We want an automatic fraction collector for liquid chromatography. The customers are small companies that assemble complete bench systems from bought pumps, columns and detectors, and sell them under their own name. They need 100 tubes a run, standard 15 x 100 mm glass, 12 ml each. It should change tubes by time, by drop count or on a peak, from the detector's 0-1 V signal, and have an output to the pump. Reckon on 300 a year. Our cost should stay near 600 euros.

It stands on a crowded bench: no more than 450 mm wide and 500 mm deep without the plugs at the back, under a shelf at 450 mm. One person has to carry it, so under 12 kg. Flow is up to 20 ml/min of water-like eluent, through 1/16 inch tube with 1/4-28 flat-bottom fittings. The next tube should be ready within half a second, and no more than 2 % of a full tube may carry over from one cut to the next. The pump must never meet a shut line, even in a power cut. People will lean on the part over the tubes: 50 N there mustn't reach the glass. If it runs into a hand, it should push with less than 50 N.

Tubes get knocked over. Twenty spilled ones must be caught, and liquid on the bench side mustn't get to the mains. Whatever holds the tubes comes out for washing, and mustn't go back the wrong way round. Mains is 230 V on a normal IEC lead, and it has to pass IEC 61010-1. Our customers' technicians should get at the electronics without disturbing the mechanics. We have a general machine shop, sheet-metal work with welding, and an assembly room, plus the usual suppliers for mouldings, castings, extrusions, rubber, printing, coatings and boards.

# The design

**A hundred tubes on half a metre of bench**

Tubes of 15 mm at 20 mm pitch make a field of 180 x 180 mm between centres. Something has to move over that field, or the field has to move. A rack 219 mm deep that travels 180 mm sweeps 399 mm; with a 109 mm tower behind it for drives and electrics, that is 508 mm, over the limit. It would also shake full tubes. So the rack stands still and the outlet moves in X and Y.

A bridge carried at both ends would be stiffest, but its front rail lies where the rack is drawn out. I choose an arm that reaches forward from the tower and slides sideways in a slot, with a head that runs along it. All tube rims are at one height, so I need no vertical axis. The price is bending, and the 50 N on the head becomes the main load case.

The housing is 350 mm wide, 355 deep and 267 high. At 300 a year the cost aim decides its process. If a mould for a shell this size costs 40,000 euros, three years' output carries 44 euros each before any plastic. Laser-cut and bent 1.2 mm steel, welded and powder coated, needs no tool. It also carries the drives, so there is no separate frame to pay for or lift.

**The arm through the wall**

The X guide is two 12 mm hardened rods, 60 mm apart, with four ball bushings. With the head at the front row, 50 N acts 259 mm ahead of the middle of the rods: 13 N m, or 216 N up and down over 60 mm. The front rod then takes 241 N. Over 300 mm free length with fixed ends it sags 241 x 300³ / (192 x 206,000 x 1018) = 0.16 mm, and the rear one rises 0.13. Carried out to the head, that tilt gives about 1.3 mm, and nearer 1.6 with the load to one side of the carriage. Rods that merely rest on their ends would give four times as much. So each rod end is drawn home by an M5 screw into a bored aluminium block.

The arm is a stock aluminium channel, 45 x 20 x 2 mm, sawn and drilled. With its bending and twist I estimate 2.6 mm for rods and arm together; the give of housing, plate, slider and bearings comes on top and has to be worked out. The lowest screw heads are 9.3 mm above the rims.

Along the arm, two rods with 8 mm bushings would take 15 of the 18 mm under the channel's web before any housing round them. A miniature rail 14 mm wide, with its runner, takes 9 mm and leaves room for a slider that grips the belt. Without cover and head the arm is about 22 mm high over its screws. The slot is 24, so the whole arm is built on the bench and passes through. The Y motor sits on its rear end, inside the tower, where it counterweights the arm.

**Half a second, and a soft push**

A screw of 8 mm lead would have to turn at 1125 rpm for 150 mm/s. A 20-tooth pulley with 2 mm pitch gives 40 mm a turn, so 225 rpm is enough. One pitch takes 20/150 + 0.15/3 = 0.18 s with ramps of 3 m/s². The arm and head weigh about 1.3 kg by estimate, so acceleration takes 4 N. The X stepper gives 0.16 N m at that speed, which is 25 N on the 6.37 mm pitch radius. The Y stepper gives 12 N for a far lighter head.

At standstill the X motor peaks at 0.28 N m, or 44 N. As a steady push that is under the 50 N limit without a sensor, and the axis simply loses steps. The blow of the moving arm has still to be worked out. The 44 N needs at least 22 N of tension in each belt run; a 50 N spring in line with the belt gives 25. Two screws then lock the idler. Both grips have a groove for every tooth, so they hold by shape and not by friction.

Carriage, rod blocks, slider and belt clamp are milled from aluminium. Their bores and threads have to lie true to each other, and no casting tool pays at this volume. The drive plate is 2 mm bent steel and carries the whole X drive, so it can be run before it goes into the housing.

**Drops, spills and mains**

A 3.7 mm drop in a 13.4 mm mouth has 4.85 mm of room each way. In X, the tray takes 0.6, the rack in the tray 0.7 and tube lean 0.86, about 2.2 mm before the arm's own error.

The head block is white acetal. An infrared pair looks through a glass sleeve below the needle, sealed from the optics by a ring and a gasket. A three-way valve on the housing's left side sends the flow to waste between tubes, and also when power fails. After it come about 535 mm of tube and 42 mm of needle, both of 0.5 mm bore: 0.11 ml. A wider bore would cut the pressure but carry more over. At 20 ml/min water needs about 1.25 bar, and the valve allows 2.

Cable and sample tube are held by a bent stay at the tower's corner and arch freely to the head. A drag chain on the arm would cost more and add moving mass.

Tray, rack and trough are stainless sheet, because they meet solvent and are washed. The tray slides between two acetal guides and drops into a catch. A pin in it stops a reversed rack from seating. The foot of the tower's wall is welded without a break, the bed has drain slots before and behind it, and the electrics stand on a chassis whose underside is 6 mm above the floor.

**Putting it together and opening it again**

The housing is welded and coated first, and takes feet, guides, display and keys. The finished gantry goes in from the rear, arm first, onto four studs, and two aluminium blocks screw its rear edge to the housing's sides. The wired chassis follows, then arm cover, head, lines and rear cover. For service the rear cover comes off and the chassis draws out 95 mm with every lead plugged. The fuse is reached from outside.

**Against the brief**

- Tubes: met, 100 of 12 ml; both axes reach every one, with 204 of 209 mm travel in X and 180 of 183 in Y.
- Time, drop and peak modes, pump output: provided for; to be tested with the firmware. Near 20 ml/min the needle will probably give a jet, so drops can be counted only at lower flow. Will the buyer accept changes by time or peak above that?
- Width: met, 384 of 450 mm from the valve's fitting to the screw head on the right side, which leaves 66 for the bend of the customer's tube.
- Depth: met, 385 of 500 mm from arm nose to signal socket; about 420 with the lines' arch in front.
- Height: housing 267 mm. The arch should reach about 360; to be tested with the bought cable.
- Mass: about 11 kg with empty tubes, an estimate; to be weighed once hood and bellows are on it.
- Tube change: 0.18 s by calculation; to be tested.
- Flow and carry-over: 1.25 bar and about 1 %, by calculation; to be tested.
- Fittings and mains lead: met, 1/4-28 flat-bottom ports for 1/16 inch tube and a C14 inlet.
- Open line in a power cut: met by the valve's rest position, open to waste. Whether it shuts both ways for an instant as it switches has to be asked of its maker.
- 50 N on the head: rods and arm take an estimated 2.6 of 9.3 mm; to be tested on the whole machine.
- Push on a hand: 44 N in X and 22 in Y, by calculation; to be measured with the bellows fitted.
- Spill: to be tested. The tray has room for the 240 ml, 3.4 mm deep. Decks 224 mm deep would reach 1.8 mm past its inside at front and rear, and what runs over them would land on its rim. So both are 216 mm deep and end (220.4 - 216) / 2 = 2.2 mm inside its walls, or 1.3 with the rack pushed across its play of 0.9. The spill has to be tested above all at the ends, where the handle liners reach 1.8 mm past the tray's inside and would drip on its rim; they must be made flush with the rack's walls. A full rack of 1.2 litres would overflow the tray.
- Liquid and mains: missed. The arm's slot is open, so a splash at that height can enter the tower. A hood must shield the supply and the mains terminals. Its fixing and its way round the earth leads that rise there have to be worked out; its effect on cooling has to be tested.
- Wrong way round: met for tray and rack. The pin holds a reversed rack 10 mm up, and a reversed tray stops about 160 mm short.
- Service access: met. Supply and main board draw out. Two of the cover's screws also reach the drive plate's rear edge; if they alone held it, nobody could lean on the arm while the cover is off. 50 N at the front row, 212 mm ahead of the wall, lifts that edge with 50 x 212 / 93 = 114 N. So two blocks hold it to the housing's sides, each with one M3 screw through the side and one through the plate. If one block takes it all, its side screw is pulled with 114 x 14.8 / 6 = 281 N, and it yields at about 2,200. Display and key board sit in the console, above the gantry, but come out over it to the rear with the arm pushed aside. Their lower screws have 90 mm free before the rear rod, enough for a short driver, and the display, 45 mm high as it lies, passes the 100 mm between rod blocks and roof lip.
- IEC 61010-1: missed, and to be tested once the slot is closed. There is no emergency stop; the risk assessment must settle whether the mains switch at the rear will do. The slot and the belts' straight runs have no guard. The arm's front idler would be open to fingers from below, so a plate of 34 x 29 mm, welded in behind the nose, closes the arm under it. Behind that plate the Y belt needs a guard that leaves only the slider foot's way open. Bellows from the arm to the housing's sides must close the slot to fingers. Whether the right one folds from 245 to 33 mm has to be checked with its maker. The bellows' drag on the X drive has to be worked out, and their spring too, because it adds to a push that is only 6 N under the hand limit.
- Cost: not costed; parts and labour have to be priced against the 600 euros. Untooled sheet metal, stock channel, plain rods and open-loop steppers serve it.

Without encoders, an axis that has hit a hand has lost its place until it is homed again. That stays open: nothing yet notices the loss, and later fractions could miss their tubes. Stall detection or a check at the home switches must be worked out.

The model below has no hood, bellows, Y belt guard or flush liners yet. Its release waits for them all.

design.py (build123d, millimetres) builds the pieces and their assembly, and ends with product, the parts list, where each made piece names the folder of its shop programs. Its other words: bodies: what moves as one, the first standing still; joins: how the copies of a body hold; joints: a tree, each at 0 in the pose drawn; stops: copies that meet at the end of a range; couples: gears, screws, belts and cables; springs: their two ends; cables: drawn only; order: each copy with the way it comes from, and how far; show: about six seconds of the product at work; in_place: wound, tied or threaded where it sits; limbs: a latch, tab or flap that bends as part of its piece; yearly: how many are made in a year; spec: the ratings, loads, sizes and flows of such a product; drives: what moves each axis; tools: tool points with their payload. Part 1 of 3:

FILE: design.py
"""Benchtop X-Y fraction collector: 100 tubes of 12 ml, a waste trough, a drop-counting head on a belt-driven cantilever arm."""
from math import acos, atan, cos, degrees, radians, sin, tan

from build123d import *


# ---- Standard holes
M3_CLEAR, M4_CLEAR, M5_CLEAR = 3.4, 4.5, 5.5
CLINCH_HOLE = 4.2  # self-clinching M3 nuts and standoffs
STUD_HOLE, M4_CLOSE = 4, 4.2  # flush-head M4 studs; holes that locate on an M4
LEAD_IN, EDGE = 0.4, 0.5  # chamfers of bores and of turned ends
THREAD_PITCH = {3: 0.5, 4: 0.7, 5: 0.8}
M3_DEEP, M3_DEEPER, M4_DEEP, CORE_PAST = 7.5, 8.5, 12, 2  # blind threads, and how much deeper their core holes go

# ---- Housing
WIDTH, DEPTH, HEIGHT = 350, 355, 267
SKIN, SKIN_R, DRESSED = 1.2, 2, 0.7  # welded corners and the sides' free edges are dressed round before coating
INSIDE = WIDTH / 2 - SKIN
SKIRT_Z = 10
FOOT_H, FOOT_D = 20, 22
BED_Z = FOOT_H + SKIN
WALL_Y = 246
KNEE_Z, SLOPE = 218, 34
CREST_Y = WALL_Y + (HEIGHT - KNEE_Z) / tan(radians(SLOPE))
GUSSET_Z = (49, 74)
SLOT_X, SLOT_Z = (-118, 144), (153, 177)
FEET = [(x, y) for y in (23, DEPTH - 23) for x in (-124, 124)]
COVER_T, COVER_R = 1, 1.5
BACK_Y = DEPTH - COVER_T
FLANGE = 14
CHASSIS_Z, CHASSIS_Y, CHASSIS_HALF = BED_Z + 7.2, 264, 172  # the electrics stand on a chassis above the floor, which draws out at the rear
PANEL_X, PANEL_Z, SKIRT_LOW, SKIRT_SCREW_Z = 75, 75, 8, 13.3  # its mains panel, and the rear skirt that it is screwed to
DRAIN, DRAIN_X, DRAIN_Y = (40, 4), (-130, -65, 0, 65, 130), (WALL_Y - 4, 300)  # before the wall and in the tower's floor
COVER_Z, COVER_LAP, COVER_PLAY, COVER_HOLE = (SKIRT_LOW, 263), (3, 11), 0.8, 4.2
COVER_SCREW_X, SCREW_EDGE, HIGH_SCREW_Z = (-160, 0, 160), 6, 257
VENT, VENT_PITCH, VENTS, VENT_Z = (4, 26), 12, 21, (86, 200, 232)
PORT_Z = 47  # inlet, fuse and switch
INLET_X, FUSE_X, SWITCH_X, SIGNAL_AT = 145, 108, 88, (-110, 60)
INLET_CUT, INLET_SCREWS = (27.5, 20), 40  # IEC 60320 C14
LIVE_X, NEUTRAL_X = INLET_X + 7, INLET_X - 7  # IEC 60320 C14: seen from outside with earth on top, live is the left pin
SWITCH_CUT, FUSE_CUT, PANEL_PLAY = (12.9, 19.2), (12.3, 11.2), 0.3  # 21 x 15 rocker in a bare panel; fuse holder, across its two flats
EARTH_X, COVER_STUD, CHASSIS_STUDS = 136, (150, 94), [(156, 276), (118, 285)]
VALVE_AT, VALVE_SCREWS, VALVE_BORE, PORT_DEPTH = (335, 193), 30, 0.8, 7  # y, z on the left side
BUSH_D, BUSHES = 12.7, [(313, 217), (333, 244)]  # for head cable and valve lead; the holes pass their plugs
CLIP_W, KEY_CLIP_AT, KEY_LEAD_Z, KEY_CLIP_X = 11, (274, 190), 200, (-120, -20, 80)  # the key lead follows the walls, clear of the arm
RIBBON_CLIP_W, RIBBON_CLIP_AT, ROOF_CLIP_AT = 27, (295, 160), (-110, 59)  # on the left side and under the console

# ---- Head cable and sample tube: a stay on the left side holds both ahead of the tower's corner, pointing up and forward; from there they arch freely to the head
HEAD_CABLE, SAMPLE_TUBE, SAMPLE_BORE = 4.5, 1.6, 0.5  # PUR cable for moving use; 1/16 inch ETFE capillary
STAY_Z, STAY_RISE, STAY_TURN, STAY_OFF = 213, 20, 20, 4.2  # where its finger passes the corner: height, slope, turn toward the rack, middle from the side
STAY_FOOT, STAY_H, STAY_SCREWS = (38, 52), 29, (9, 23)  # behind the corner, and above the finger
FINGER_W, FINGER_TIP, FINGER_ROOT, TIE_NOTCH = 6, -12, 28, (0.7, 3)
LINE_TIES, LINE_TIE, TIE_HEAD = (-7, 19), (2.5, 1), (4.5, 4.5, 3.5)  # along the finger; strap and head
GUARD_Y, GUARD_WALL = (-16, 24), 0.6  # a soft sleeve round both lines, which overhangs the finger's tip
CABLE_ON_STAY = Vector(0, GUARD_WALL + HEAD_CABLE / 2)
TUBE_ON_STAY = CABLE_ON_STAY + Vector((HEAD_CABLE + SAMPLE_TUBE) / 2, 0).rotate(Axis.Z, 55)
STAY = Location((-WIDTH / 2, WALL_Y, STAY_Z), (-STAY_RISE, 0, 0))
FINGER = Location((-STAY_OFF, 0, 0), (0, 0, STAY_TURN))

# ---- Console: x across, v up the slope
CONSOLE = Plane((0, WALL_Y, KNEE_Z), x_dir=(1, 0, 0), z_dir=(0, -sin(radians(SLOPE)), cos(radians(SLOPE))))
FILM, KEY_T = 0.2, 0.8
KEY_ROOM, KEY_TRAVEL, PLUNGER_SEAT = 0.4, 0.25, 2.5  # behind each key an opening as large as its face, and a tact switch
DENT = 8  # the spot of the unbroken film that dips onto each switch
OVERLAY, OVERLAY_V = (336, 75), 45.5
WINDOW, DISPLAY_AT = (102, 40), (-6, 41)
DISPLAY_HOLES, DISPLAY_DEPTH = (121, 53), 10  # 192 x 64 module
PANE_T, PANE_LAP, PANE_PLAY = 1.5, 3, 0.3  # the display's bezel backs it when it is pressed
BAR_KEY, WIDE_KEY, CENTRE_KEY, KEY_SQUARE, KEY_GAP = (10.5, 28.5), (24.5, 10.5), 17, 44, 2.5
BAR_KEYS, WIDE_KEY_AT, CENTRE_KEY_AT = [(71, 54), (85, 54)], (78, 32), (122.5, 48)
ARROW_REACH = 16.5
ARROWS = [(CENTRE_KEY_AT[0] + ARROW_REACH * i, CENTRE_KEY_AT[1] + ARROW_REACH * j) for i, j in ((0, 1), (-1, 0), (0, -1), (1, 0))]
KEYS = [*BAR_KEYS, WIDE_KEY_AT, CENTRE_KEY_AT, *ARROWS]
PCB, PCB_R = 1.6, 2
KEY_BOARD, KEY_BOARD_AT, KEY_BOARD_HOLES, KEY_DEPTH = (94, 56), (108, 48), (86, 48), 8
KEY_SHIM = 0.2  # keeps the switches clear of the film
KEY_BOARD_DEPTH = KEY_DEPTH + KEY_SHIM
DENT_AXES = [(0, 1), (0, 1), (1, 0), (1, 0), (1, 0), (0, 1), (1, 0), (0, 1)]  # the film bends along each key's long edge
KEY_DIP = round(degrees(atan(2 * KEY_TRAVEL / DENT)), 1)
KEY_SOCKET_AT = (-14, 21)

# ---- Tray, rack, trough and tubes
RACK_Y = 125
TUBE_D, TUBE_L, PITCH, ROWS, TUBE_HOLE = 15, 100, 20, 10, 15.8
FIELD_X = 60
THIN = 0.8
TRAY, TRAY_RIM, TRAY_H, TRAY_LIP = (327, 222), (343, 240), 16, 4
GUIDE, GUIDE_Y, GUIDE_PLAY, GUIDE_SCREW_Y = (9, 220, 11), 16, 0.6, (80, 220)  # under the tray's side rims
GUIDE_MOUTH, GUIDE_TAPER, FENCE = 2.8, 10, 4  # lead-in, its angle, and the guiding wall beside the catch
GUIDE_X = TRAY[0] / 2 + GUIDE_PLAY
# A tooth welded inside each side rim climbs a ramp and drops into a notch of its guide; the front is lifted to draw the tray.
# A reversed tray has its teeth at the rear: they drop into the notches and stop it 160 short of home.
TOOTH_L, TOOTH_T, TOOTH_PLAY, TOOTH_LOW = 14, 1.5, 0.4, 7
CATCH, RAMP, LAND, NOTCH_R = 3, 18, 4, 1.5
TOOTH_Y = GUIDE_Y + RAMP + LAND + TOOTH_PLAY
PIN_D, PIN_H, PIN_TIP, PIN_HOLE, PIN_AT = 6, 14, 1.5, 9, (-152, 70)  # in the tray; a reversed rack stands on it and can't seat
RACK_Z = BED_Z + THIN
RACK, RACK_T = (324, 216), 1  # the decks end inside the tray's walls
TOP_DECK, LOW_DECK, RACK_FLOOR = 76, 26, 5  # heights above the rack's feet
DECK_LIP, LAP = 7, 10
END_WALL, RACK_FOOT = 204, (218.6, 14)
LINER, LINER_CUT, LINER_HOLE, LINER_H = (110, 34), (102, 26), (96, 20), 49
TROUGH, TROUGH_X, TROUGH_PLAY = (102, 202, 91), -94, (1.5, 5)
FLOOR_WINDOW = (82, 176)  # under the trough

# ---- Belt drives: 20 teeth of 2 mm pitch, 6 wide
TEETH, BELT_PITCH, BELT_W, BELT_BACK, BELT_TOOTH = 20, 2, 6, 0.8, 0.75
PULLEY_R, PULLEY_L, PULLEY_MID = 6.11, 16, 11.5
GROOVE_R = PULLEY_R - 0.15
IDLER_L = 9.5
DEGREES_PER_MM = 360 / (TEETH * BELT_PITCH)
MOTOR, MOTOR_HOLES, MOTOR_PILOT, SHAFT_D, SHAFT_L = 42, 31, 22, 5, 20  # NEMA 17
X_MOTOR_L, Y_MOTOR_L, PILOT_SEAT, MOTOR_PLUG = 40, 28, 22.3, (7, 13.8, 4.5)  # JST PH
GRIP_SLOT, GRIP_TOOTH, GRIP_SCREWS = 3, 1.2, 11
PAD = (20, 2, 6.5)
SENSOR, SENSOR_HOLES, SENSOR_BACK = (12, 16, 6), 7, 12.5
HOME_DEPTH = 5.5  # of a flag in its switch when the axis meets its buffer; the beam lies 4 deep

# ---- X axis
ARM_X = -91
X_RANGE = (-3, 209)
PLATE_T, SHELF_Z, PLATE_LOW, PLATE_BACK_Z = 2, 104, 71, 126
STUD_X, STUD_Z = (-90, -25, 40, 105), 79
TIE_X, TIE_Z, ACCESS_D = (-140, 140), 116, 6
SIDE_BLOCK, SIDE_BLOCK_AT = (20, 8, 12), (159, 340)  # two blocks hold the plate's rear edge to the housing's sides; x, y of their upper screws
# The rods are drawn home in bored blocks, which fix their ends: 50 N on the head at the front row bends them by 1.6 at the head.
X_ROD_D, X_ROD_FREE, X_ROD_Z, X_ROD_GAP, X_BELT_Y = 12, 300, 138, 60, 294
ROD_BLOCK, ROD_SEAT, X_ROD_END = (14, 84, 44), (12.01, 10), 13
X_ROD_L, SHELF_HALF = X_ROD_FREE + 2 * ROD_SEAT[1], X_ROD_FREE / 2 + ROD_BLOCK[0]
X_BUSH = (21, 30)  # LM12UU
CIRCLIP = (22, 1.1)  # groove of DIN 472 - 21
CARRIAGE, CARRIAGE_X = (68, 86, 26), -12
CARRIAGE_LOW = X_ROD_Z - CARRIAGE[2] / 2
RAIL_X, RAIL_L, BEAM_SCREW_X, BEAM_SCREW_Y = ((-20.1, -10), (10, 20.4)), 54, 15, (263, 290)
DOWEL, DOWEL_DEEP, DOWEL_HOLE, DOWELS = (3, 10), 7.5, 3.04, [(-BEAM_SCREW_X, 256), (BEAM_SCREW_X, 300)]  # ISO 2338 m6; they square the arm to the rods
X_MOTOR_X, X_SPAN = -126, 260
X_IDLER_X = X_MOTOR_X + X_SPAN
POST = (8, 3.2, 6)
X_BELT_Z = SHELF_Z + PLATE_T + POST[2] + IDLER_L / 2
CLAMP, CLAMP_X, CLAMP_FRONT, CLAMP_SCREW_Y = (20, 22, 12), -8, -4, 0.5
CLAMP_FLOOR = CARRIAGE_LOW - X_BELT_Z - BELT_W / 2 - 0.35
FLAG_X, FLAG_Y, FLAG_W, FLAG_SCREW_Y, FLAG_SCREWS, FLAG_H = -10, 262, 20, 283, 12, 19.5
X_SENSOR_X = ARM_X + FLAG_X - FLAG_W / 2 + X_RANGE[0] + HOME_DEPTH
LOCK_X, LOCK_Y, LOCK_EDGE, SLIDE_FRONT, SLIDE_TRAVEL = (92, 132), X_BELT_Y + 15, 7.5, 8, 5
TAB_X, TAB_W, TAB_H = 146.5, 14, 19.5
SPRING_D, SPRING_WIRE, SPRING_FREE, SPRING_COILS = 8, 1.2, 16.4, 5  # 50 N in line with the belt, when its end is level with the block's face
SPRING_SEAT, SPRING_L = 8.6, 12
X_BUFFER, BUFFER_TIGHT = (28, 10), 0.6
LOOP_Y, LOOP_X, CABLE_ARM_X, CABLE_ARM_W, CABLE_ARM_SCREW_Y = 342, 20, -37, 16, (292, 304)
GROMMET, WIDE_GROMMET = (14, 11), (25, 21)  # hole and bore: they pass the plugs of finished leads
GROMMETS = [(-136, FLAG_Y + 1), (48, LOOP_Y - 11)]

# ---- Arm and Y axis: x from the arm's centre line
ARM_W, ARM_Z, ARM_Y = 48, (148, 182), (-16, 244)
RETURN = 13
Y_RANGE = (-2, 183)
# Without its cover and head the whole arm lies within the slot's height, so it is built on the bench and passes through.
BEAM, BEAM_WALL, BEAM_Y, BEAM_TOP = (45, 20), 2, (-13, 349), 174.5
WEB_Z = BEAM_TOP - BEAM_WALL
FLANGE_SCREW_AT, FLANGE_THREAD = (270, 161), 5.5  # y, z behind the slot: ties the beam's right flange to the carriage
Y_IDLER_Y, Y_SPAN, Y_BELT_X, Y_BELT_Z = -2, 330, -1.5, 159.5  # the belt lies left of the middle, clear of the runner's screws
Y_MOTOR_Y = Y_IDLER_Y + Y_SPAN
IDLER_BLOCK, TAKE_UP, IDLER_LOCK_X, JACK_X, JACK_L = (40.2, 10, WEB_Z - Y_BELT_Z - IDLER_L / 2), 3, 8, 15, 16  # two screws jack it off the end block
BLOCK, BLOCK_Y, BLOCK_SCREW_X, COVER_STANDOFF = (40.2, 8), (10, 238), 15.5, (5.4, 3.2, 6)
BLOCK_LOW = ARM_Z[0] + COVER_STANDOFF[2]
BELT_NOTCH, LEAD_NOTCH, LEAD_NOTCH_X = (19.4, 11), (5, 3), -8.5
Y_BUFFER, Y_BUFFER_AT = (8, 4), (15, 159)
Y_RAIL, Y_RAIL_X, Y_RAIL_PITCH, Y_RAIL_SCREWS = (14, 218, 5.2), 6.5, 30, 8  # MGW7
RUNNER, RUNNER_HOLES, RUNNER_GAP, RUNNER_THREAD = (25, 31.2, 9), (19, 10), 1.9, 3  # MGW7C
LEAD_HOLE_Y, LEAD_SOCKET_AT = 276, (-11, 299)  # the home switch's lead comes up to its plug inside the tower
HEAD_Z = 138
BRACKET_T, BRACKET_X, BRACKET_SCREWS = 2.5, 12.5, 20
SLIDER_X, SLIDER_L, SLIDER_Y, SLIDER_H = (-15, 19.8), 27, 33.5, 9.5
SLIDER_TOP = WEB_Z - RUNNER[2]
SLOT_DEPTH, FIN, FOOT_W, COUNTERSINK = 7.5, (2, 8, 8), 16, 6.72
FREE_WAY, FREE_FLARE = 4, (0.6, 3)  # for the belt's free run: 1.2 clear of its teeth and of its back, and flared at both mouths
FREE_RUN_X, GRIP_X = Y_BELT_X - PULLEY_R - (BELT_BACK - BELT_TOOTH) / 2, Y_BELT_X + PULLEY_R
SLIDER_FOOT_H = SLIDER_TOP - SLIDER_H - HEAD_Z - BRACKET_T
Y_SENSOR_X, Y_SENSOR_Y = -13, SLIDER_Y - SLIDER_L / 2 + FIN[1] + Y_RANGE[1] - HOME_DEPTH

# ---- Head: about the needle
NOZZLE = (-54, RACK_Y - PITCH * (ROWS - 1) / 2)
HEAD, HEAD_R, HEAD_Y = (21, 44, 22), 0.8, -8
HEAD_MARK, HEAD_MARK_Z = (1.5, 1), 5  # a drilled spot on the front, in line with the needle
SOCKET_Y, SOCKET_D, SOCKET_PITCH, SOCKET_L = -20, 10, 0.75, 8
SOCKET_HOLE, SOCKET_NUT, NUT_POCKET, POCKET_R = 10.2, (13, 2.5), (15.4, 13.2, 17.5), 3
SOCKET_SEAL, SEAL_SEAT = (14.2, 10, 1), (14.6, 0.8)
HOLDER_D, HOLDER_L, HOLDER_SEAT, HOLDER_BORE, HOLDER_PLAY, HOLDER_EDGE = 14, 37, 9, (6, 25), 0.05, 0.8
NEEDLE_D, NEEDLE_BORE, NEEDLE_SEAT, NEEDLE_L, NEEDLE_Z = SAMPLE_TUBE, SAMPLE_BORE, 1.65, 42, 151
NEEDLE_SCREW_Z = 31  # on the rear of the holder
FERRULE, FERRULE_Z, FERRULE_GRIP = (3.2, 8.5), 188.5, 1
UNION = (2.5, 14)  # a PTFE sleeve, in which the sample tube butts on the needle bore to bore
O_RING, O_RING_SEAT, O_RING_GROOVE = (12, 3), (17.2, 2.4), (12.2, 3.6, 8.2)  # shuts the seat's mouth; groove: root, width, height on the holder
GRIP_RING, GRIP_GROOVE = (11, 1.5), (11.6, 2, 3.2)  # keeps the holder in
GRIP_MOUTH, GRIP_TAPER = 15, 30  # the cone that leads this ring into the holder's seat: diameter, and angle to the axis
# One glass sleeve lines the drops' way from above the needle's tip to below the bracket; a ring and a gasket seal the optics off from it.
SLEEVE, SLEEVE_SEAT, SLEEVE_Z, SLEEVE_ROOM = (8, 6.4, 21), 8.3, -1.5, (8.5, 7)
SLEEVE_RING, SLEEVE_GROOVE = (8, 1.5), (10.4, 2, 10.5)
GASKET_T, GASKET_SQUEEZE, GASKET_HOLE = 1, 0.2, 7.6
RECESS_X, RECESS_Y, RECESS_H, RECESS_PLAY, HEAD_SCREWS = 9, -28.3, BRACKET_T + GASKET_T - GASKET_SQUEEZE, 0.3, 18.6
OPTIC, OPTIC_LENS, OPTIC_LEADS, OPTIC_X = (1.5, 5.7, 4.4), 1.2, 2.54, 6.2  # side-looker package, its lens from the end
OPTIC_SEAT, OPTIC_DEPTH, BEAM_SLIT, CHANNEL_W, CHANNEL_Y = 1.6, 4.5, 2, 2.5, -6
OPTIC_Z = RECESS_H + OPTIC_DEPTH / 2

# ---- Supply and main board
SUPPLY, SUPPLY_AT, SUPPLY_HOLES = (99, 82, 30), (23, 308), 55
BOARD, BOARD_AT, BOARD_HOLES, SPACER_H = (140, 78), (-99, 307), (130, 68), 6
BOARD_Z = CHASSIS_Z - SKIN + SPACER_H
# socket: ways, x, y on the board, turn
SOCKETS = dict(power=(2, 64, 0, 90), x_motor=(4, 52, -33, 0), arm=(7, 46, 21, 0), x_home=(3, 30, -33, 0), keys=(6, -64, -17, 90),
               valve=(2, -64, 21, 90), head=(4, -64, 4, 90), signal=(4, 20, 21, 0))
RIBBON_AT = (-38, -31)

LOW = (Align.CENTER, Align.CENTER, Align.MIN)
HIGH = (Align.CENTER, Align.CENTER, Align.MAX)
CUT = Mode.SUBTRACT


def grid(size, at=(0, 0)):
    """The four corners of a hole pattern."""
    return [(at[0] + i * size[0] / 2, at[1] + j * size[1] / 2) for j in (-1, 1) for i in (-1, 1)]


def pair(gap):
    return (-gap / 2, gap / 2)


def tooth_places(length):
    """A groove for every belt tooth along a gripping face, so that the belt lies flat on it from end to end."""
    each_way = int(length / 2 / BELT_PITCH)
    return [BELT_PITCH * k for k in range(-each_way, each_way + 1)]


def folded(line, t, r):
    """Section of a bent sheet: line is one of its faces, the metal lies to the right of it, r is the inside radius."""
    points = [Vector(p) for p in line]
    ways = [(b - a).normalized() for a, b in zip(points, points[1:])]
    rights = [Vector(w.Y, -w.X) for w in ways]
    other = [p + (a + b) * (t / (1 + a.dot(b))) for p, a, b in zip(points, rights[:1] + rights, rights + rights[-1:])]
    with BuildSketch() as section:
        Polygon(*other, *points[::-1], align=None)
        for p, q, a, b in zip(points[1:], other[1:], ways, ways[1:]):
            inner, outer = (p, q) if a.cross(b).Z > 0 else (q, p)
            fillet(section.vertices().sort_by_distance(inner)[0], r)
            fillet(section.vertices().sort_by_distance(outer)[0], r + t)
    return section.sketch


def span(a, b):
    """A rectangle from corner a to corner b."""
    with BuildSketch() as s:
        with Locations(((a[0] + b[0]) / 2, (a[1] + b[1]) / 2)):
            Rectangle(abs(b[0] - a[0]), abs(b[1] - a[1]))
    return s.sketch


def circles(d, places):
    with BuildSketch() as s:
        with Locations(*places):
            Circle(d / 2)
    return s.sketch


def across(y):
    """The upright plane at y, with x and z as its coordinates; its normal points to the front."""
    return Plane.XZ.offset(-y)


def level(z):
    return Plane.XY.offset(z)


def tapped(d, depth, plane, places, way):
    """Blind tapped holes from the plane, along its normal (way 1) or against it (-1)."""
    with BuildPart() as p:
        for size, deep in ((d, depth), (d - THREAD_PITCH[d], depth + CORE_PAST)):
            with BuildSketch(plane):
                add(circles(size, places))
            extrude(amount=way * deep)
    return p.part


BOARD_SCREWS = grid(BOARD_HOLES, BOARD_AT)
SUPPLY_SCREWS = [(SUPPLY_AT[0] + x, SUPPLY_AT[1]) for x in pair(SUPPLY_HOLES)]
GUIDE_SCREWS = [(side * (GUIDE_X + GUIDE[0] / 2), y) for side in (-1, 1) for y in GUIDE_SCREW_Y]
SKIRT_NUTS = [(x, SKIRT_SCREW_Z) for x in COVER_SCREW_X if x < PANEL_X]
PANEL_NUTS = [(x, PANEL_Z - SCREW_EDGE) for x in COVER_SCREW_X if x > PANEL_X]
LOW_NUTS = SKIRT_NUTS + PANEL_NUTS
HIGH_NUTS = [(x, HIGH_SCREW_Z) for x in COVER_SCREW_X]
TIE_NUTS = [(x, TIE_Z) for x in TIE_X]
INLET_NUTS = [(INLET_X + x, PORT_Z) for x in pair(INLET_SCREWS)]
VALVE_NUTS = [(VALVE_AT[0] + y, VALVE_AT[1]) for y in pair(VALVE_SCREWS)]
STAY_HOLES = [(sum(STAY_FOOT) / 2, z) for z in STAY_SCREWS]
STAY_NUTS = [tuple((STAY * Location((0, y, z))).position)[1:] for y, z in STAY_HOLES]
PLATE_STUDS = [(x, STUD_Z) for x in STUD_X]
EARTH_STUD = (EARTH_X, STUD_Z)
X_RODS = [(X_BELT_Y + y, X_ROD_Z) for y in pair(X_ROD_GAP)]
ROD_BLOCK_SCREWS = [(side * (SHELF_HALF - ROD_BLOCK[0] / 2), y) for side in (-1, 1) for y, z in X_RODS]
SIDE_SCREW = (SIDE_BLOCK_AT[1], SHELF_Z - PLATE_T - SIDE_BLOCK[2] / 2)  # y, z on both sides
SHELF_EDGE_SCREWS = [(side * SIDE_BLOCK_AT[0], SIDE_BLOCK_AT[1]) for side in (-1, 1)]
X_MOTOR_SCREWS = grid((MOTOR_HOLES, MOTOR_HOLES), (X_MOTOR_X, X_BELT_Y))
Y_MOTOR_SCREWS = grid((MOTOR_HOLES, MOTOR_HOLES), (Y_BELT_X, Y_MOTOR_Y))
X_SENSOR_SCREWS = [(X_SENSOR_X - SENSOR_BACK, FLAG_Y + y) for y in pair(SENSOR_HOLES)]
Y_SENSOR_SCREWS = [(Y_SENSOR_X + x, Y_SENSOR_Y + SENSOR_BACK) for x in pair(SENSOR_HOLES)]
LOCKS = [(x, LOCK_Y) for x in LOCK_X]
BEAM_SCREWS = [(x, y) for y in BEAM_SCREW_Y for x in (-BEAM_SCREW_X, BEAM_SCREW_X)]
BLOCK_SCREWS = [(x, y) for y in BLOCK_Y for x in (-BLOCK_SCREW_X, BLOCK_SCREW_X)]
RAIL_SCREWS = [(Y_RAIL_X, sum(BLOCK_Y) / 2 + Y_RAIL_PITCH * (k - (Y_RAIL_SCREWS - 1) / 2)) for k in range(Y_RAIL_SCREWS)]
IDLER_LOCKS = [(x, Y_IDLER_Y) for x in (-IDLER_LOCK_X, IDLER_LOCK_X)]
RUNNER_SCREWS = grid(RUNNER_HOLES, (Y_RAIL_X, 0))
FOOT_SCREWS = [(BRACKET_X, y) for y in pair(BRACKET_SCREWS)]
CLAMP_SCREWS = [(CLAMP_X + x, X_BELT_Y + CLAMP_SCREW_Y) for x in pair(GRIP_SCREWS)]
FLAG_HOLES = [(FLAG_X + x, FLAG_SCREW_Y) for x in pair(FLAG_SCREWS)]
CABLE_ARM_SCREWS = [(CABLE_ARM_X, y) for y in CABLE_ARM_SCREW_Y]
CLAMP_GROOVES, SLIDER_GROOVES = tooth_places(CLAMP[0]), tooth_places(SLIDER_L)
TUBES = [(FIELD_X + PITCH * (i - (ROWS - 1) / 2), PITCH * (j - (ROWS - 1) / 2)) for j in range(ROWS) for i in range(ROWS)]


# ======== Housing: welded from four sheets, about the middle of the bed's front edge on the bench

def make_bed():
    with BuildPart() as p:
        with BuildSketch(Plane.YZ):  # the rear edge is turned down, so the tower's floor holds no liquid
            add(folded([(0, SKIRT_Z), (0, BED_Z), (BACK_Y - SKIN, BED_Z), (BACK_Y - SKIN, SKIRT_LOW)], SKIN, SKIN_R))
        extrude(amount=INSIDE, both=True)
        with BuildSketch(level(BED_Z)):  # feet, guides and drains
            add(circles(STUD_HOLE, FEET))
            add(circles(M4_CLOSE, GUIDE_SCREWS))
            with Locations(*((x, y) for x in DRAIN_X for y in DRAIN_Y)):
                SlotOverall(*DRAIN)
        extrude(amount=-SKIN, mode=CUT)
        with BuildSketch(across(BACK_Y - SKIN)):
            add(circles(CLINCH_HOLE, SKIRT_NUTS))
        extrude(amount=SKIN, mode=CUT)
    return p.part


def key_openings():
    """Behind the eight keys, in the console."""
    bar, wide, centre = ([size + 2 * KEY_ROOM for size in key] for key in (BAR_KEY, WIDE_KEY, (CENTRE_KEY, CENTRE_KEY)))
    with BuildSketch() as s:
        with Locations(*BAR_KEYS):
            SlotOverall(*bar[::-1], rotation=90)
        with Locations(WIDE_KEY_AT):
            SlotOverall(*wide)
        with Locations(CENTRE_KEY_AT):
            RectangleRounded(*centre, 1.2)
            with PolarLocations(0, 4):
                add(arrow_face(KEY_ROOM))
    return s.sketch


def arrow_face(grown):
    near, far, mitre = CENTRE_KEY / 2 + KEY_GAP - grown, KEY_SQUARE / 2 + grown, (KEY_GAP / 2 - grown) / cos(radians(45))
    with BuildSketch() as s:
        Polygon((mitre - near, near), (near - mitre, near), (far - mitre, far), (mitre - far, far), align=None)
        fillet(s.vertices(), 0.5 + grown)
    return s.sketch


def make_tower_front():
    with BuildPart() as p:
        with BuildSketch(Plane.YZ):
            add(folded([(WALL_Y + FLANGE, BED_Z), (WALL_Y, BED_Z), (WALL_Y, KNEE_Z), (CREST_Y, HEIGHT), (BACK_Y, HEIGHT), (BACK_Y, HEIGHT - FLANGE - 2)], SKIN, SKIN_R))
        extrude(amount=INSIDE, both=True)
        with BuildSketch(across(WALL_Y)):
            add(span((SLOT_X[0], SLOT_Z[0]), (SLOT_X[1], SLOT_Z[1])))
            add(circles(STUD_HOLE, [*PLATE_STUDS, EARTH_STUD]))
        extrude(amount=-SKIN, mode=CUT)
        with BuildSketch(CONSOLE):  # under the overlay
            with Locations(DISPLAY_AT):
                RectangleRounded(*(size + 2 * (PANE_LAP + PANE_PLAY) for size in WINDOW), 1)
            add(key_openings())
            add(circles(CLINCH_HOLE, grid(DISPLAY_HOLES, DISPLAY_AT) + grid(KEY_BOARD_HOLES, KEY_BOARD_AT)))
        extrude(amount=-SKIN, mode=CUT)
        with BuildSketch(across(BACK_Y)):
            add(circles(CLINCH_HOLE, HIGH_NUTS))
        extrude(amount=SKIN, mode=CUT)
    return p.part


def side_outline():
    corners = [((0, SKIRT_Z), 1), ((DEPTH, SKIRT_Z), SKIN_R + SKIN), ((DEPTH, HEIGHT), SKIN_R + SKIN), ((CREST_Y, HEIGHT), SKIN_R + SKIN),
               ((WALL_Y, KNEE_Z), SKIN_R + SKIN), ((WALL_Y, GUSSET_Z[1]), 6), ((0, GUSSET_Z[0]), 5)]
    with BuildSketch() as s:
        Polygon(*(at for at, r in corners), align=None)
        for at, r in corners:
            fillet(s.vertices().sort_by_distance(at)[0], r)
    return s.sketch


def make_right_side():
    with BuildPart() as p:
        with BuildSketch(Plane.YZ):
            add(side_outline())
            add(circles(M3_CLEAR, [SIDE_SCREW]), mode=CUT)
        extrude(amount=SKIN)
        fillet(p.faces().sort_by(Axis.X)[-1].outer_wire().edges(), DRESSED)
    return p.part


def make_left_side():
    with BuildPart() as p:
        with BuildSketch(Plane.YZ):
            add(side_outline())
            add(circles(BUSH_D, BUSHES), mode=CUT)
            add(circles(CLINCH_HOLE, VALVE_NUTS + STAY_NUTS), mode=CUT)
            add(circles(M3_CLEAR, [SIDE_SCREW]), mode=CUT)
        extrude(amount=SKIN)
        fillet(p.faces().sort_by(Axis.X)[0].outer_wire().edges(), DRESSED)
    return p.part


def make_line_stay():
    t, (front, rear), half = PLATE_T, STAY_FOOT, FINGER_W / 2
    along = lambda x, y: tuple((FINGER * Location((x, y))).position)[:2]
    bend, root = 2 * t + 1, along(-half, FINGER_ROOT)
    with BuildPart() as p:
        with BuildSketch(across(rear)):  # foot and bend
            add(folded([(0, STAY_H), (0, -t), (-bend, -t)], t, t))
        extrude(amount=rear - front)
        fillet(p.edges().filter_by(Axis.X).group_by(Axis.Z)[-1], 3)
        with BuildSketch() as s:  # finger, notched for the ties
            Polygon((-bend, rear), (root[0], rear), root, along(-half, FINGER_TIP), along(half, FINGER_TIP), along(half, FINGER_ROOT), (-bend, front), align=None)
            fillet([*s.vertices().sort_by(Axis.Y)[:2], *s.vertices().group_by(Axis.X)[0]], 2)
            with Locations(FINGER), Locations(*((x, y) for x in (-half, half) for y in LINE_TIES)):
                Rectangle(2 * TIE_NOTCH[0], TIE_NOTCH[1], mode=CUT)
        extrude(amount=-t)
        with BuildSketch(Plane.YZ):
            add(circles(M3_CLEAR, STAY_HOLES))
        extrude(amount=-t, mode=CUT)
    return p.part


def make_rear_cover():
    half, bend = INSIDE - COVER_PLAY, COVER_T + COVER_R
    with BuildPart() as p:
        with BuildSketch(Plane.XZ):
            add(span((bend - half, COVER_Z[0]), (half - bend, COVER_Z[1])))
        extrude(amount=COVER_T)
        with BuildSketch(level(PANEL_Z + 3)):  # side flanges, between the mains panel and the valve's nuts
            add(folded([(-half, -10), (-half, 0), (half, 0), (half, -10)], COVER_T, COVER_R))
        extrude(amount=VALVE_AT[1] - PANEL_Z - 12)
        with BuildSketch(Plane.XZ):
            add(circles(COVER_HOLE, LOW_NUTS + HIGH_NUTS + TIE_NUTS))
            add(circles(SOCKET_HOLE, [SIGNAL_AT]))
            add(circles(STUD_HOLE, [COVER_STUD]))
            with Locations((PANEL_X + COVER_LAP[0], PANEL_Z - COVER_LAP[1])):  # leaves the mains panel free
                RectangleRounded(WIDTH, PANEL_Z, 3, align=(Align.MIN, Align.MAX))
            with Locations(*((0, z) for z in VENT_Z)), GridLocations(VENT_PITCH, 0, VENTS, 1):
                SlotOverall(VENT[1], VENT[0], rotation=90)
        extrude(amount=COVER_T, mode=CUT)
    return p.part


def make_chassis():  # carries mains panel, supply and main board
    bend, front = SKIN + SKIN_R, [(CHASSIS_Y, BED_Z), (CHASSIS_Y, CHASSIS_Z)]
    half, relief = CHASSIS_HALF - bend - 0.5, BACK_Y - bend - 1
    with BuildPart() as p:
        for x0, x1, rear in ((-half, PANEL_X - 2, [(BACK_Y, CHASSIS_Z), (BACK_Y, SKIRT_LOW)]),  # laps the bed's skirt
                             (PANEL_X - 2, PANEL_X, [(relief, CHASSIS_Z)]),
                             (PANEL_X, half, [(BACK_Y - SKIN, CHASSIS_Z), (BACK_Y - SKIN, PANEL_Z)])):  # mains panel
            with BuildSketch(Plane.YZ.offset(x0)):
                add(folded(front + rear, SKIN, SKIN_R))
            extrude(amount=x1 - x0)
        with BuildSketch(across(BACK_Y)):  # the panel runs on past the inlet
            add(span((half, CHASSIS_Z + 4), (INSIDE - COVER_PLAY, PANEL_Z)))
        extrude(amount=SKIN)
        with BuildSketch(across(relief)):  # runners
            add(folded([(-CHASSIS_HALF, BED_Z), (-CHASSIS_HALF, CHASSIS_Z), (CHASSIS_HALF, CHASSIS_Z), (CHASSIS_HALF, BED_Z)], SKIN, SKIN_R))
        extrude(amount=relief - CHASSIS_Y - bend - 1)
        with BuildSketch(level(CHASSIS_Z)):
            add(circles(CLINCH_HOLE, BOARD_SCREWS))
            add(circles(M3_CLEAR, SUPPLY_SCREWS))
            add(circles(STUD_HOLE, CHASSIS_STUDS))
        extrude(amount=-SKIN, mode=CUT)
        with BuildSketch(across(BACK_Y)):
            with Locations((FUSE_X, PORT_Z)):  # two flats keep the fuse holder from turning
                Circle(FUSE_CUT[0] / 2)
                Rectangle(FUSE_CUT[1], FUSE_CUT[0], mode=Mode.INTERSECT)
            add(circles(CLINCH_HOLE, PANEL_NUTS + INLET_NUTS))
            add(circles(COVER_HOLE, SKIRT_NUTS))
            with Locations((INLET_X, PORT_Z)):
                RectangleRounded(*INLET_CUT, 2)
            with Locations((SWITCH_X, PORT_Z)):
                Rectangle(*SWITCH_CUT)
        extrude(amount=SKIN, mode=CUT)
    return p.part


def make_overlay():  # unbroken over the keys; its clear window is a bonded pane
    with BuildPart() as p:
        with BuildSketch():
            RectangleRounded(*OVERLAY, 1)
            with Locations((DISPLAY_AT[0], DISPLAY_AT[1] - OVERLAY_V)):
                RectangleRounded(*WINDOW, 1, mode=CUT)
        extrude(amount=FILM)
    return p.part


def make_display_pane():  # stuck behind the film, it shuts the window against splashes
    with BuildPart() as p:
        with BuildSketch():
            RectangleRounded(*(size + 2 * PANE_LAP for size in WINDOW), 1)
        extrude(amount=PANE_T)
    return p.part


def key_pad(width, height):  # the keys are soft faces laminated on the sealed film instead of being embossed in it
    with BuildPart() as p:
        with BuildSketch():
            RectangleRounded(width, height, 0.8)
        extrude(amount=KEY_T)
    return p.part


def make_bar_key():
    return key_pad(*BAR_KEY)


def make_wide_key():
    return key_pad(*WIDE_KEY)


def make_centre_key():
    return key_pad(CENTRE_KEY, CENTRE_KEY)


def make_arrow_key():
    with BuildPart() as p:
        extrude(arrow_face(0), KEY_T)
    return p.part


# ======== Tray, rack and trough: about the middle of their undersides

def make_drip_tray():  # folded from one blank; the TIG beads that close its corners are not drawn
    with BuildPart() as p:
        for plane, k in ((Plane.XZ, 0), (Plane.YZ, 1)):
            wall, rim = TRAY[k] / 2 - THIN, TRAY_RIM[k] / 2
            right = [(wall, THIN), (wall, TRAY_H), (rim, TRAY_H), (rim, TRAY_H - TRAY_LIP)]
            with BuildSketch(plane):
                add(folded([(-u, z) for u, z in right[::-1]] + right, THIN, THIN))
            extrude(amount=TRAY[1 - k] / 2 - 2 * THIN - 0.2, both=True)
            with BuildSketch(plane):  # between the bends the walls run on until they meet
                for side in (-1, 1):
                    add(span((side * wall, 2 * THIN + 0.4), (side * (wall + THIN), TRAY_H - 2 * THIN - 0.4)))
            extrude(amount=TRAY[1 - k] / 2 - THIN - 0.1, both=True)
        wall, rim = TRAY[1] / 2 + THIN, TRAY_RIM[1] / 2
        with BuildSketch(Plane.YZ):  # the long rims run on over the corners
            add(folded([(wall, TRAY_H), (rim, TRAY_H), (rim, TRAY_H - TRAY_LIP)], THIN, THIN))
            mirror(about=Plane.YZ)
        extrude(amount=TRAY_RIM[0] / 2, both=True)
    return p.part


def make_tray_tooth():  # about the lower end of its catching edge
    with BuildPart() as p:
        with BuildSketch() as s:
            add(span((0, 0), (TOOTH_L, TRAY_H - 2 * THIN - TOOTH_LOW)))
            for k, r in ((0, 0.8), (-1, 2)):
                fillet(s.vertices().group_by(Axis.Y)[0].sort_by(Axis.X)[k], r)
        extrude(amount=TOOTH_T)
    return p.part


def tray_guide(side):  # about the foot of its guiding face, at its front end
    low, land, notch = TOOTH_LOW - 1, TOOTH_LOW + CATCH, TOOTH_L + 2 * TOOTH_PLAY
    with BuildPart() as p:
        with BuildSketch():
            Polygon((GUIDE_MOUTH, 0), (GUIDE[0], 0), GUIDE[:2], (0, GUIDE[1]), (0, GUIDE_MOUTH / tan(radians(GUIDE_TAPER))), align=None)
            with Locations(*((GUIDE[0] / 2, y - GUIDE_Y) for y in GUIDE_SCREW_Y)):
                Circle(2, mode=CUT)  # M4
        extrude(amount=GUIDE[2])
        with BuildSketch(Plane.YZ.offset(FENCE)) as s:  # ramp, land and notch
            Polygon((0, low), (RAMP, land), (RAMP + LAND, land), (RAMP + LAND, low), (RAMP + LAND + notch, low), (RAMP + LAND + notch, GUIDE[2] + 1), (0, GUIDE[2] + 1), align=None)
            fillet(s.vertices().group_by(Axis.Y)[0].sort_by(Axis.X)[1:], NOTCH_R)
        extrude(amount=GUIDE[0], mode=CUT)
        if side < 0:
            mirror(about=Plane.YZ, mode=Mode.REPLACE)
    return p.part


def make_left_guide():
    return tray_guide(-1)


def make_right_guide():
    return tray_guide(1)


def deck_holes():
    with BuildSketch() as s:
        add(circles(TUBE_HOLE, TUBES))
        with Locations((TROUGH_X, 0)):
            RectangleRounded(TROUGH[0] + TROUGH_PLAY[0], TROUGH[1] + TROUGH_PLAY[1], 1)
    return s.sketch


def make_rack_frame():
    x, y = RACK[0] / 2, RACK[1] / 2
    with BuildPart() as p:
        with BuildSketch(Plane.YZ):  # top deck with its lips
            add(folded([(-y, TOP_DECK - DECK_LIP), (-y, TOP_DECK), (y, TOP_DECK), (y, TOP_DECK - DECK_LIP)], RACK_T, RACK_T))
        extrude(amount=x - 2 * RACK_T, both=True)
        with BuildSketch(Plane.XZ):  # lips at its ends, which run on to the corners
            add(folded([(-x, TOP_DECK - DECK_LIP), (-x, TOP_DECK), (x, TOP_DECK), (x, TOP_DECK - DECK_LIP)], RACK_T, RACK_T))
        extrude(amount=y - 2 * RACK_T - 0.3, both=True)
        with BuildSketch(Plane.YZ.offset(-x), Plane.YZ.offset(x - RACK_T)):  # end walls
            add(span((-END_WALL / 2, 0), (END_WALL / 2, TOP_DECK - DECK_LIP)))
            with Locations((0, RACK_FOOT[1] / 2)):  # feet that fit the tray
                RectangleRounded(*RACK_FOOT, 2)
        extrude(amount=RACK_T)
        with BuildSketch(Plane.YZ):  # handles
            with Locations((0, LINER_H)):
                RectangleRounded(*LINER_CUT, 8)
        extrude(amount=x, both=True, mode=CUT)
        with BuildSketch(level(TOP_DECK)):
            add(deck_holes())
        extrude(amount=-RACK_T, mode=CUT)
    return p.part


def make_lower_deck():
    x, y = RACK[0] / 2 - RACK_T, RACK[1] / 2
    with BuildPart() as p:
        with BuildSketch(Plane.YZ):
            add(folded([(-y, -DECK_LIP - 1), (-y, 0), (y, 0), (y, -DECK_LIP - 1)], RACK_T, RACK_T))
        extrude(amount=x - 2 * RACK_T, both=True)
        with BuildSketch(Plane.XZ):  # laps for spot welding
            add(folded([(-x, -LAP), (-x, 0), (x, 0), (x, -LAP)], RACK_T, RACK_T))
        extrude(amount=END_WALL / 2 - 2, both=True)
        with BuildSketch():
            add(deck_holes())
        extrude(amount=-RACK_T, mode=CUT)
    return p.part


def make_rack_floor():
    x, y = RACK[0] / 2 - RACK_T, END_WALL / 2 + 4
    with BuildPart() as p:
        with BuildSketch(Plane.YZ):
            add(folded([(-y, 0), (-y, RACK_FLOOR), (y, RACK_FLOOR), (y, 0)], RACK_T, RACK_T))
        extrude(amount=x - 2 * RACK_T, both=True)
        with BuildSketch(Plane.XZ):  # laps for spot welding
            add(folded([(x, RACK_FLOOR + LAP - RACK_T), (x, RACK_FLOOR - RACK_T), (-x, RACK_FLOOR - RACK_T), (-x, RACK_FLOOR + LAP - RACK_T)], RACK_T, RACK_T))
        extrude(amount=END_WALL / 2 - 2, both=True)
        with BuildSketch(level(RACK_FLOOR)):
            add(circles(PIN_HOLE, [PIN_AT]))
            with Locations((TROUGH_X, 0)):
                RectangleRounded(*FLOOR_WINDOW, 8)
        extrude(amount=-RACK_T, mode=CUT)
    return p.part


def make_trough_body():
    x = TROUGH[0] / 2
    with BuildPart() as p:
        with BuildSketch(Plane.XZ):
            add(folded([(x, TROUGH[2]), (x, 0), (-x, 0), (-x, TROUGH[2])], THIN, 2 * THIN))
        extrude(amount=TROUGH[1] / 2 - THIN, both=True)
    return p.part


def make_trough_end():
    with BuildPart() as p:
        with BuildSketch(Plane.XZ) as s:
            Rectangle(TROUGH[0], TROUGH[2], align=(Align.CENTER, Align.MIN))
            fillet(s.vertices().group_by(Axis.Y)[0], 3 * THIN)
        extrude(amount=THIN)
    return p.part


def make_locating_pin():
    with BuildPart() as p:
        Cylinder(PIN_D / 2, PIN_H, align=LOW)
        chamfer(p.edges().group_by(Axis.Z)[-1], PIN_TIP)
    return p.part


# ======== X drive

def make_drive_plate():
    front, t = WALL_Y + SKIN, PLATE_T
    with BuildPart() as p:
        with BuildSketch(Plane.YZ):  # shelf, with flanges to the wall and to the rear cover
            add(folded([(front, PLATE_LOW), (front, SHELF_Z), (BACK_Y - t, SHELF_Z), (BACK_Y - t, PLATE_BACK_Z)], t, t))
        extrude(amount=SHELF_HALF, both=True)
        with BuildSketch(level(SHELF_Z)):
            add(circles(PILOT_SEAT, [(X_MOTOR_X, X_BELT_Y)]))
            add(circles(M3_CLEAR, X_MOTOR_SCREWS + X_SENSOR_SCREWS + SHELF_EDGE_SCREWS))
            add(circles(M4_CLEAR, ROD_BLOCK_SCREWS))
            add(circles(CLINCH_HOLE, LOCKS))
            for size, place in zip((GROMMET, WIDE_GROMMET), GROMMETS):
                add(circles(size[0], [place]))
            with Locations((X_IDLER_X, X_BELT_Y)):  # for the nut under the idler
                SlotCenterToCenter(SLIDE_TRAVEL, POST[0])
        extrude(amount=-t, mode=CUT)
        with BuildSketch(across(front)):  # a close hole and a slot locate the plate on the outer studs
            add(circles(M4_CLOSE, PLATE_STUDS[:1]))
            add(circles(M5_CLEAR, PLATE_STUDS[1:-1]))
            with Locations(PLATE_STUDS[-1]):
                SlotOverall(M5_CLEAR, M4_CLOSE)
            add(span((EARTH_X - 14, PLATE_LOW), (SHELF_HALF, STUD_Z + 9)))  # leaves the earth stud free
        extrude(amount=-t, mode=CUT)
        with BuildSketch(across(BACK_Y)):
            add(circles(CLINCH_HOLE, TIE_NUTS))
            add(circles(ACCESS_D, [(ARM_X + CLAMP_X + x, X_BELT_Z) for x in pair(GRIP_SCREWS)]))  # to the belt's grub screws, with the arm at home
        extrude(amount=t, mode=CUT)
    return p.part


def make_rod_block():  # about the middle of its inner face's lower edge; the seats are bored in one set-up
    rods = [(y, X_ROD_Z - SHELF_Z) for y in pair(X_ROD_GAP)]
    spring = [(0, X_BELT_Z - SHELF_Z)]
    with BuildPart() as p:
        Box(*ROD_BLOCK, align=(Align.MIN, Align.CENTER, Align.MIN))
        with BuildSketch(Plane.YZ):  # H7
            add(circles(ROD_SEAT[0], rods))
        extrude(amount=ROD_SEAT[1], mode=CUT)
        chamfer(p.edges().filter_by(GeomType.CIRCLE).group_by(Axis.X)[0], LEAD_IN)
        with BuildSketch(Plane.YZ):
            add(circles(M5_CLEAR, rods))
            add(circles(M4_CLEAR, spring))
        extrude(amount=ROD_BLOCK[0], mode=CUT)
        with BuildSketch(Plane.YZ.offset(ROD_BLOCK[0])):  # seat of the tension spring
            add(circles(SPRING_SEAT, spring))
        extrude(amount=-SPRING_L, mode=CUT)
        add(tapped(4, M4_DEEP, Plane.XY, [(ROD_BLOCK[0] / 2, y) for y in pair(X_ROD_GAP)], 1), mode=CUT)
    return p.part


def make_side_block():  # about the middle of the upper edge that meets the housing's side
    with BuildPart() as p:
        Box(*SIDE_BLOCK, align=(Align.MIN, Align.CENTER, Align.MAX))
        add(tapped(3, M3_DEEP, Plane.YZ, [(0, -SIDE_BLOCK[2] / 2)], 1), mode=CUT)
        add(tapped(3, M3_DEEP, Plane.XY, [(INSIDE - SIDE_BLOCK_AT[0], 0)], -1), mode=CUT)
    return p.part


def make_idler_slide():  # about the foot of the idler's post
    t, tab = PLATE_T, TAB_X - X_IDLER_X
    locks = [(x - X_IDLER_X, y - X_BELT_Y) for x, y in LOCKS]
    with BuildPart() as p:
        with BuildSketch():
            add(span((locks[0][0] - LOCK_EDGE, -SLIDE_FRONT), (tab - 2 * t - 1, locks[0][1] + LOCK_EDGE)))
        extrude(amount=t)
        with BuildSketch(across(0)):  # tab that the spring's screw pulls, at the belt's height
            add(folded([(tab, TAB_H), (tab, 0), (tab - 2 * t - 2, 0)], t, t))
        extrude(amount=TAB_W / 2, both=True)
        with BuildSketch():
            add(circles(CLINCH_HOLE, [(0, 0)]))
            with Locations(*locks):
                SlotCenterToCenter(SLIDE_TRAVEL, M3_CLEAR)
        extrude(amount=t, mode=CUT)
        with BuildSketch(Plane.YZ.offset(tab)):  # M4
            add(circles(4, [(0, X_BELT_Z - SHELF_Z)]))
        extrude(amount=-t, mode=CUT)
    return p.part


def make_tension_spring():
    with BuildPart() as p:
        Cylinder(SPRING_D / 2, SPRING_L, align=LOW)
        Cylinder(SPRING_D / 2 - SPRING_WIRE, SPRING_L, align=LOW, mode=CUT)
    return p.part


def make_x_rod():
    with BuildPart() as p:
        Cylinder(X_ROD_D / 2, X_ROD_L, align=LOW)
        chamfer(p.edges().filter_by(GeomType.CIRCLE), EDGE)
        for plane in (Plane.XY, Plane((0, 0, X_ROD_L), z_dir=(0, 0, -1))):
            with Locations(plane):
                Cylinder(2.5, X_ROD_END, align=LOW, mode=CUT)  # M5
                Cylinder(2.1, X_ROD_END + CORE_PAST, align=LOW, mode=CUT)
    return p.part

def make_carriage():  # about the point between the rods, under the arm's centre line
    low, top, rail_top = -CARRIAGE[2] / 2, CARRIAGE[2] / 2, WEB_Z - X_ROD_Z
    local = lambda places: [(x, y - X_BELT_Y) for x, y in places]
    rods = [(y, 0) for y in pair(X_ROD_GAP)]
    with BuildPart() as p:
        with Locations((CARRIAGE_X, 0, 0)):
            Box(*CARRIAGE)
        with BuildSketch(level(top)):  # rails that stand up into the beam, the belt between them
            for x0, x1 in RAIL_X:
                add(span((x0, -CARRIAGE[1] / 2), (x1, RAIL_L - CARRIAGE[1] / 2)))
        extrude(amount=rail_top - top)
        middle = Plane.YZ.offset(CARRIAGE_X)
        with BuildSketch(middle):  # H7 for two bushings each
            add(circles(X_BUSH[0], rods))
        extrude(amount=CARRIAGE[0] / 2, both=True, mode=CUT)
        with BuildSketch(middle.offset(X_BUSH[1]), middle.offset(-X_BUSH[1] - CIRCLIP[1])):
            add(circles(CIRCLIP[0], rods))
        extrude(amount=CIRCLIP[1], mode=CUT)
        chamfer([e for e in p.edges().filter_by(GeomType.CIRCLE) if abs(e.arc_center.X - CARRIAGE_X) > CARRIAGE[0] / 2 - 0.1], LEAD_IN)
        add(tapped(4, M4_DEEP, level(rail_top), local(BEAM_SCREWS), -1), mode=CUT)
        add(tapped(3, FLANGE_THREAD, Plane.YZ.offset(RAIL_X[1][1]), [(FLANGE_SCREW_AT[0] - X_BELT_Y, FLANGE_SCREW_AT[1] - X_ROD_Z)], -1), mode=CUT)
        with BuildSketch(level(rail_top)):  # reamed for the dowels
            add(circles(DOWEL[0] - 0.01, local(DOWELS)))
        extrude(amount=-DOWEL_DEEP, mode=CUT)
        with BuildSketch(level(rail_top)):
            add(circles(DOWEL[0] - 0.2, local(DOWELS)))
        extrude(amount=-DOWEL_DEEP - CORE_PAST, mode=CUT)
        add(tapped(3, M3_DEEP, level(top), local(CABLE_ARM_SCREWS), -1), mode=CUT)
        add(tapped(3, M3_DEEP, level(low), local(FLAG_HOLES + CLAMP_SCREWS), 1), mode=CUT)
    return p.part


def make_belt_clamp():  # about the middle of the belt's loop, on its top face
    low, floor = -CLAMP[2], -CLAMP_FLOOR
    with BuildPart() as p:
        with BuildSketch():
            add(span((-CLAMP[0] / 2, CLAMP_FRONT), (CLAMP[0] / 2, CLAMP_FRONT + CLAMP[1])))
            add(circles(M3_CLEAR, [(x, CLAMP_SCREW_Y) for x in pair(GRIP_SCREWS)]), mode=CUT)
        extrude(amount=low)
        with BuildSketch(level(floor)):  # slot for belt and pad, with grooves for the belt's teeth
            add(span((-CLAMP[0], PULLEY_R), (CLAMP[0], PULLEY_R + GRIP_SLOT)))
            add(circles(GRIP_TOOTH, [(x, GROOVE_R) for x in CLAMP_GROOVES]))
        extrude(amount=low, mode=CUT)
        with BuildSketch(across(PULLEY_R + GRIP_SLOT)):  # M3 grub screws
            add(circles(3, [(x, X_BELT_Z - CARRIAGE_LOW) for x in pair(GRIP_SCREWS)]))
        extrude(amount=-CLAMP[1], mode=CUT)
    return p.part


def make_clamp_pad():
    with BuildPart() as p:
        with BuildSketch():
            RectangleRounded(PAD[0], PAD[2], 1)
        extrude(amount=PAD[1])
    return p.part


def make_home_flag():  # about the top of its blade
    reach = FLAG_SCREW_Y - FLAG_Y
    with BuildPart() as p:
        with BuildSketch(Plane.YZ):
            add(folded([(-COVER_T / 2, -FLAG_H), (-COVER_T / 2, 0), (reach + 5, 0)], COVER_T, COVER_R))
        extrude(amount=FLAG_W / 2, both=True)
        with BuildSketch():
            add(circles(M3_CLEAR, [(x, reach) for x in pair(FLAG_SCREWS)]))
        extrude(amount=-COVER_T, mode=CUT)
    return p.part


def make_cable_arm():  # about the flat cable's clip
    front = CABLE_ARM_SCREW_Y[0] - 6 - LOOP_Y
    with BuildPart() as p:
        with BuildSketch() as s:
            add(span((-CABLE_ARM_W / 2, front), (CABLE_ARM_W / 2, 8)))
            fillet(s.vertices(), 2)
            add(circles(M3_CLEAR, [(0, y - LOOP_Y) for y in CABLE_ARM_SCREW_Y]), mode=CUT)
        extrude(amount=COVER_T)
    return p.part


def make_x_buffer():
    with BuildPart() as p:
        Cylinder(X_BUFFER[0] / 2, X_BUFFER[1], align=LOW)
        Cylinder((X_ROD_D - BUFFER_TIGHT) / 2, X_BUFFER[1], align=LOW, mode=CUT)
    return p.part


# ======== Arm

def make_beam():  # channel, about the top of its web
    with BuildPart() as p:
        with BuildSketch(across(BEAM_Y[1])):
            add(span((-BEAM[0] / 2, 0), (BEAM[0] / 2, -BEAM[1])))
            add(span((BEAM_WALL - BEAM[0] / 2, -BEAM_WALL), (BEAM[0] / 2 - BEAM_WALL, -BEAM[1])), mode=CUT)
        extrude(amount=BEAM_Y[1] - BEAM_Y[0])
        with BuildSketch():
            add(circles(PILOT_SEAT, [(Y_BELT_X, Y_MOTOR_Y)]))
            add(circles(M3_CLEAR, Y_MOTOR_SCREWS + BLOCK_SCREWS + Y_SENSOR_SCREWS + RAIL_SCREWS))
            add(circles(M4_CLEAR, BEAM_SCREWS))
            add(circles(DOWEL_HOLE, DOWELS))
            add(circles(GROMMET[0], [(0, LEAD_HOLE_Y)]))
            with Locations(*IDLER_LOCKS):  # the idler block tensions the belt
                SlotCenterToCenter(2 * TAKE_UP, M3_CLEAR, rotation=90)
        extrude(amount=-BEAM_WALL, mode=CUT)
        with BuildSketch(Plane.YZ):  # access to the slider's grub screw, and the flange's screw
            add(circles(ACCESS_D, [(SLIDER_Y, Y_BELT_Z - BEAM_TOP)]))
            add(circles(M3_CLEAR, [(FLANGE_SCREW_AT[0], FLANGE_SCREW_AT[1] - BEAM_TOP)]))
        extrude(amount=BEAM[0], mode=CUT)
    return p.part


def make_end_block():  # carries a buffer and the cover; about the middle of its underside
    high, screws = WEB_Z - BLOCK_LOW, [(-BLOCK_SCREW_X, 0), (BLOCK_SCREW_X, 0)]
    with BuildPart() as p:
        with BuildSketch(Plane.XZ):
            add(span((-BLOCK[0] / 2, 0), (BLOCK[0] / 2, high)))
            add(span((-BELT_NOTCH[0] / 2, 0), (BELT_NOTCH[0] / 2, BELT_NOTCH[1])), mode=CUT)
            add(span((LEAD_NOTCH_X - LEAD_NOTCH[0] / 2, high), (LEAD_NOTCH_X + LEAD_NOTCH[0] / 2, high - LEAD_NOTCH[1])), mode=CUT)
        extrude(amount=BLOCK[1] / 2, both=True)
        add(tapped(3, M3_DEEP, level(high), screws, -1), mode=CUT)
        add(tapped(3, M3_DEEP, Plane.XY, screws[:1], 1), mode=CUT)
    return p.part


def make_idler_block():  # about the middle of its top face
    with BuildPart() as p:
        Box(*IDLER_BLOCK, align=HIGH)
        with BuildSketch():  # M3, for the axle and the locking screws
            add(circles(3, [(Y_BELT_X, 0), (-IDLER_LOCK_X, 0), (IDLER_LOCK_X, 0)]))
        extrude(amount=-IDLER_BLOCK[2], mode=CUT)
        with BuildSketch(Plane.XZ):  # M3, for the jack screws
            add(circles(3, [(x, -IDLER_BLOCK[2] / 2) for x in (-JACK_X, JACK_X)]))
        extrude(amount=IDLER_BLOCK[1], both=True, mode=CUT)
    return p.part


def make_slider():  # about the arm's centre line, on the face that meets the runner
    y = SLIDER_L / 2
    with BuildPart() as p:
        with BuildSketch():
            add(span((SLIDER_X[0], -y), (SLIDER_X[1], y)))
            add(circles(3, FOOT_SCREWS), mode=CUT)  # M3
        extrude(amount=-SLIDER_H)
        with BuildSketch():  # fin for the home switch
            add(span((Y_SENSOR_X - FIN[0] / 2, -y), (Y_SENSOR_X + FIN[0] / 2, FIN[1] - y)))
        extrude(amount=FIN[2])
        with BuildSketch():  # way for the belt's free run; slot for belt and pad, with grooves for the belt's teeth
            wall = [(FREE_WAY / 2 + FREE_FLARE[0], -y), (FREE_WAY / 2, FREE_FLARE[1] - y), (FREE_WAY / 2, y - FREE_FLARE[1]), (FREE_WAY / 2 + FREE_FLARE[0], y)]
            Polygon(*((FREE_RUN_X + side * u, side * v) for side in (1, -1) for u, v in wall), align=None)
            add(span((GRIP_X, -y), (GRIP_X + GRIP_SLOT, y)))
            add(circles(GRIP_TOOTH, [(Y_BELT_X + GROOVE_R, v) for v in SLIDER_GROOVES]))
        extrude(amount=-SLOT_DEPTH, mode=CUT)
        with BuildSketch(Plane.YZ.offset(GRIP_X + GRIP_SLOT)):  # M3 grub screw
            add(circles(3, [(0, Y_BELT_Z - SLIDER_TOP)]))
        extrude(amount=SLIDER_X[1], mode=CUT)
        with Locations(Plane((0, 0, -SLIDER_H), x_dir=(1, 0, 0), z_dir=(0, 0, -1))), Locations(*RUNNER_SCREWS):
            CounterSinkHole(M3_CLEAR / 2, COUNTERSINK / 2, SLIDER_H, 90)
    return p.part


def make_slider_foot():  # reaches down through the cover's open underside; about the arm's centre line, on its top face
    with BuildPart() as p:
        with BuildSketch():
            add(span((SLIDER_X[1] - FOOT_W, -SLIDER_L / 2), (SLIDER_X[1], SLIDER_L / 2)))
            add(circles(M3_CLEAR, FOOT_SCREWS), mode=CUT)
        extrude(amount=-SLIDER_FOOT_H)
    return p.part
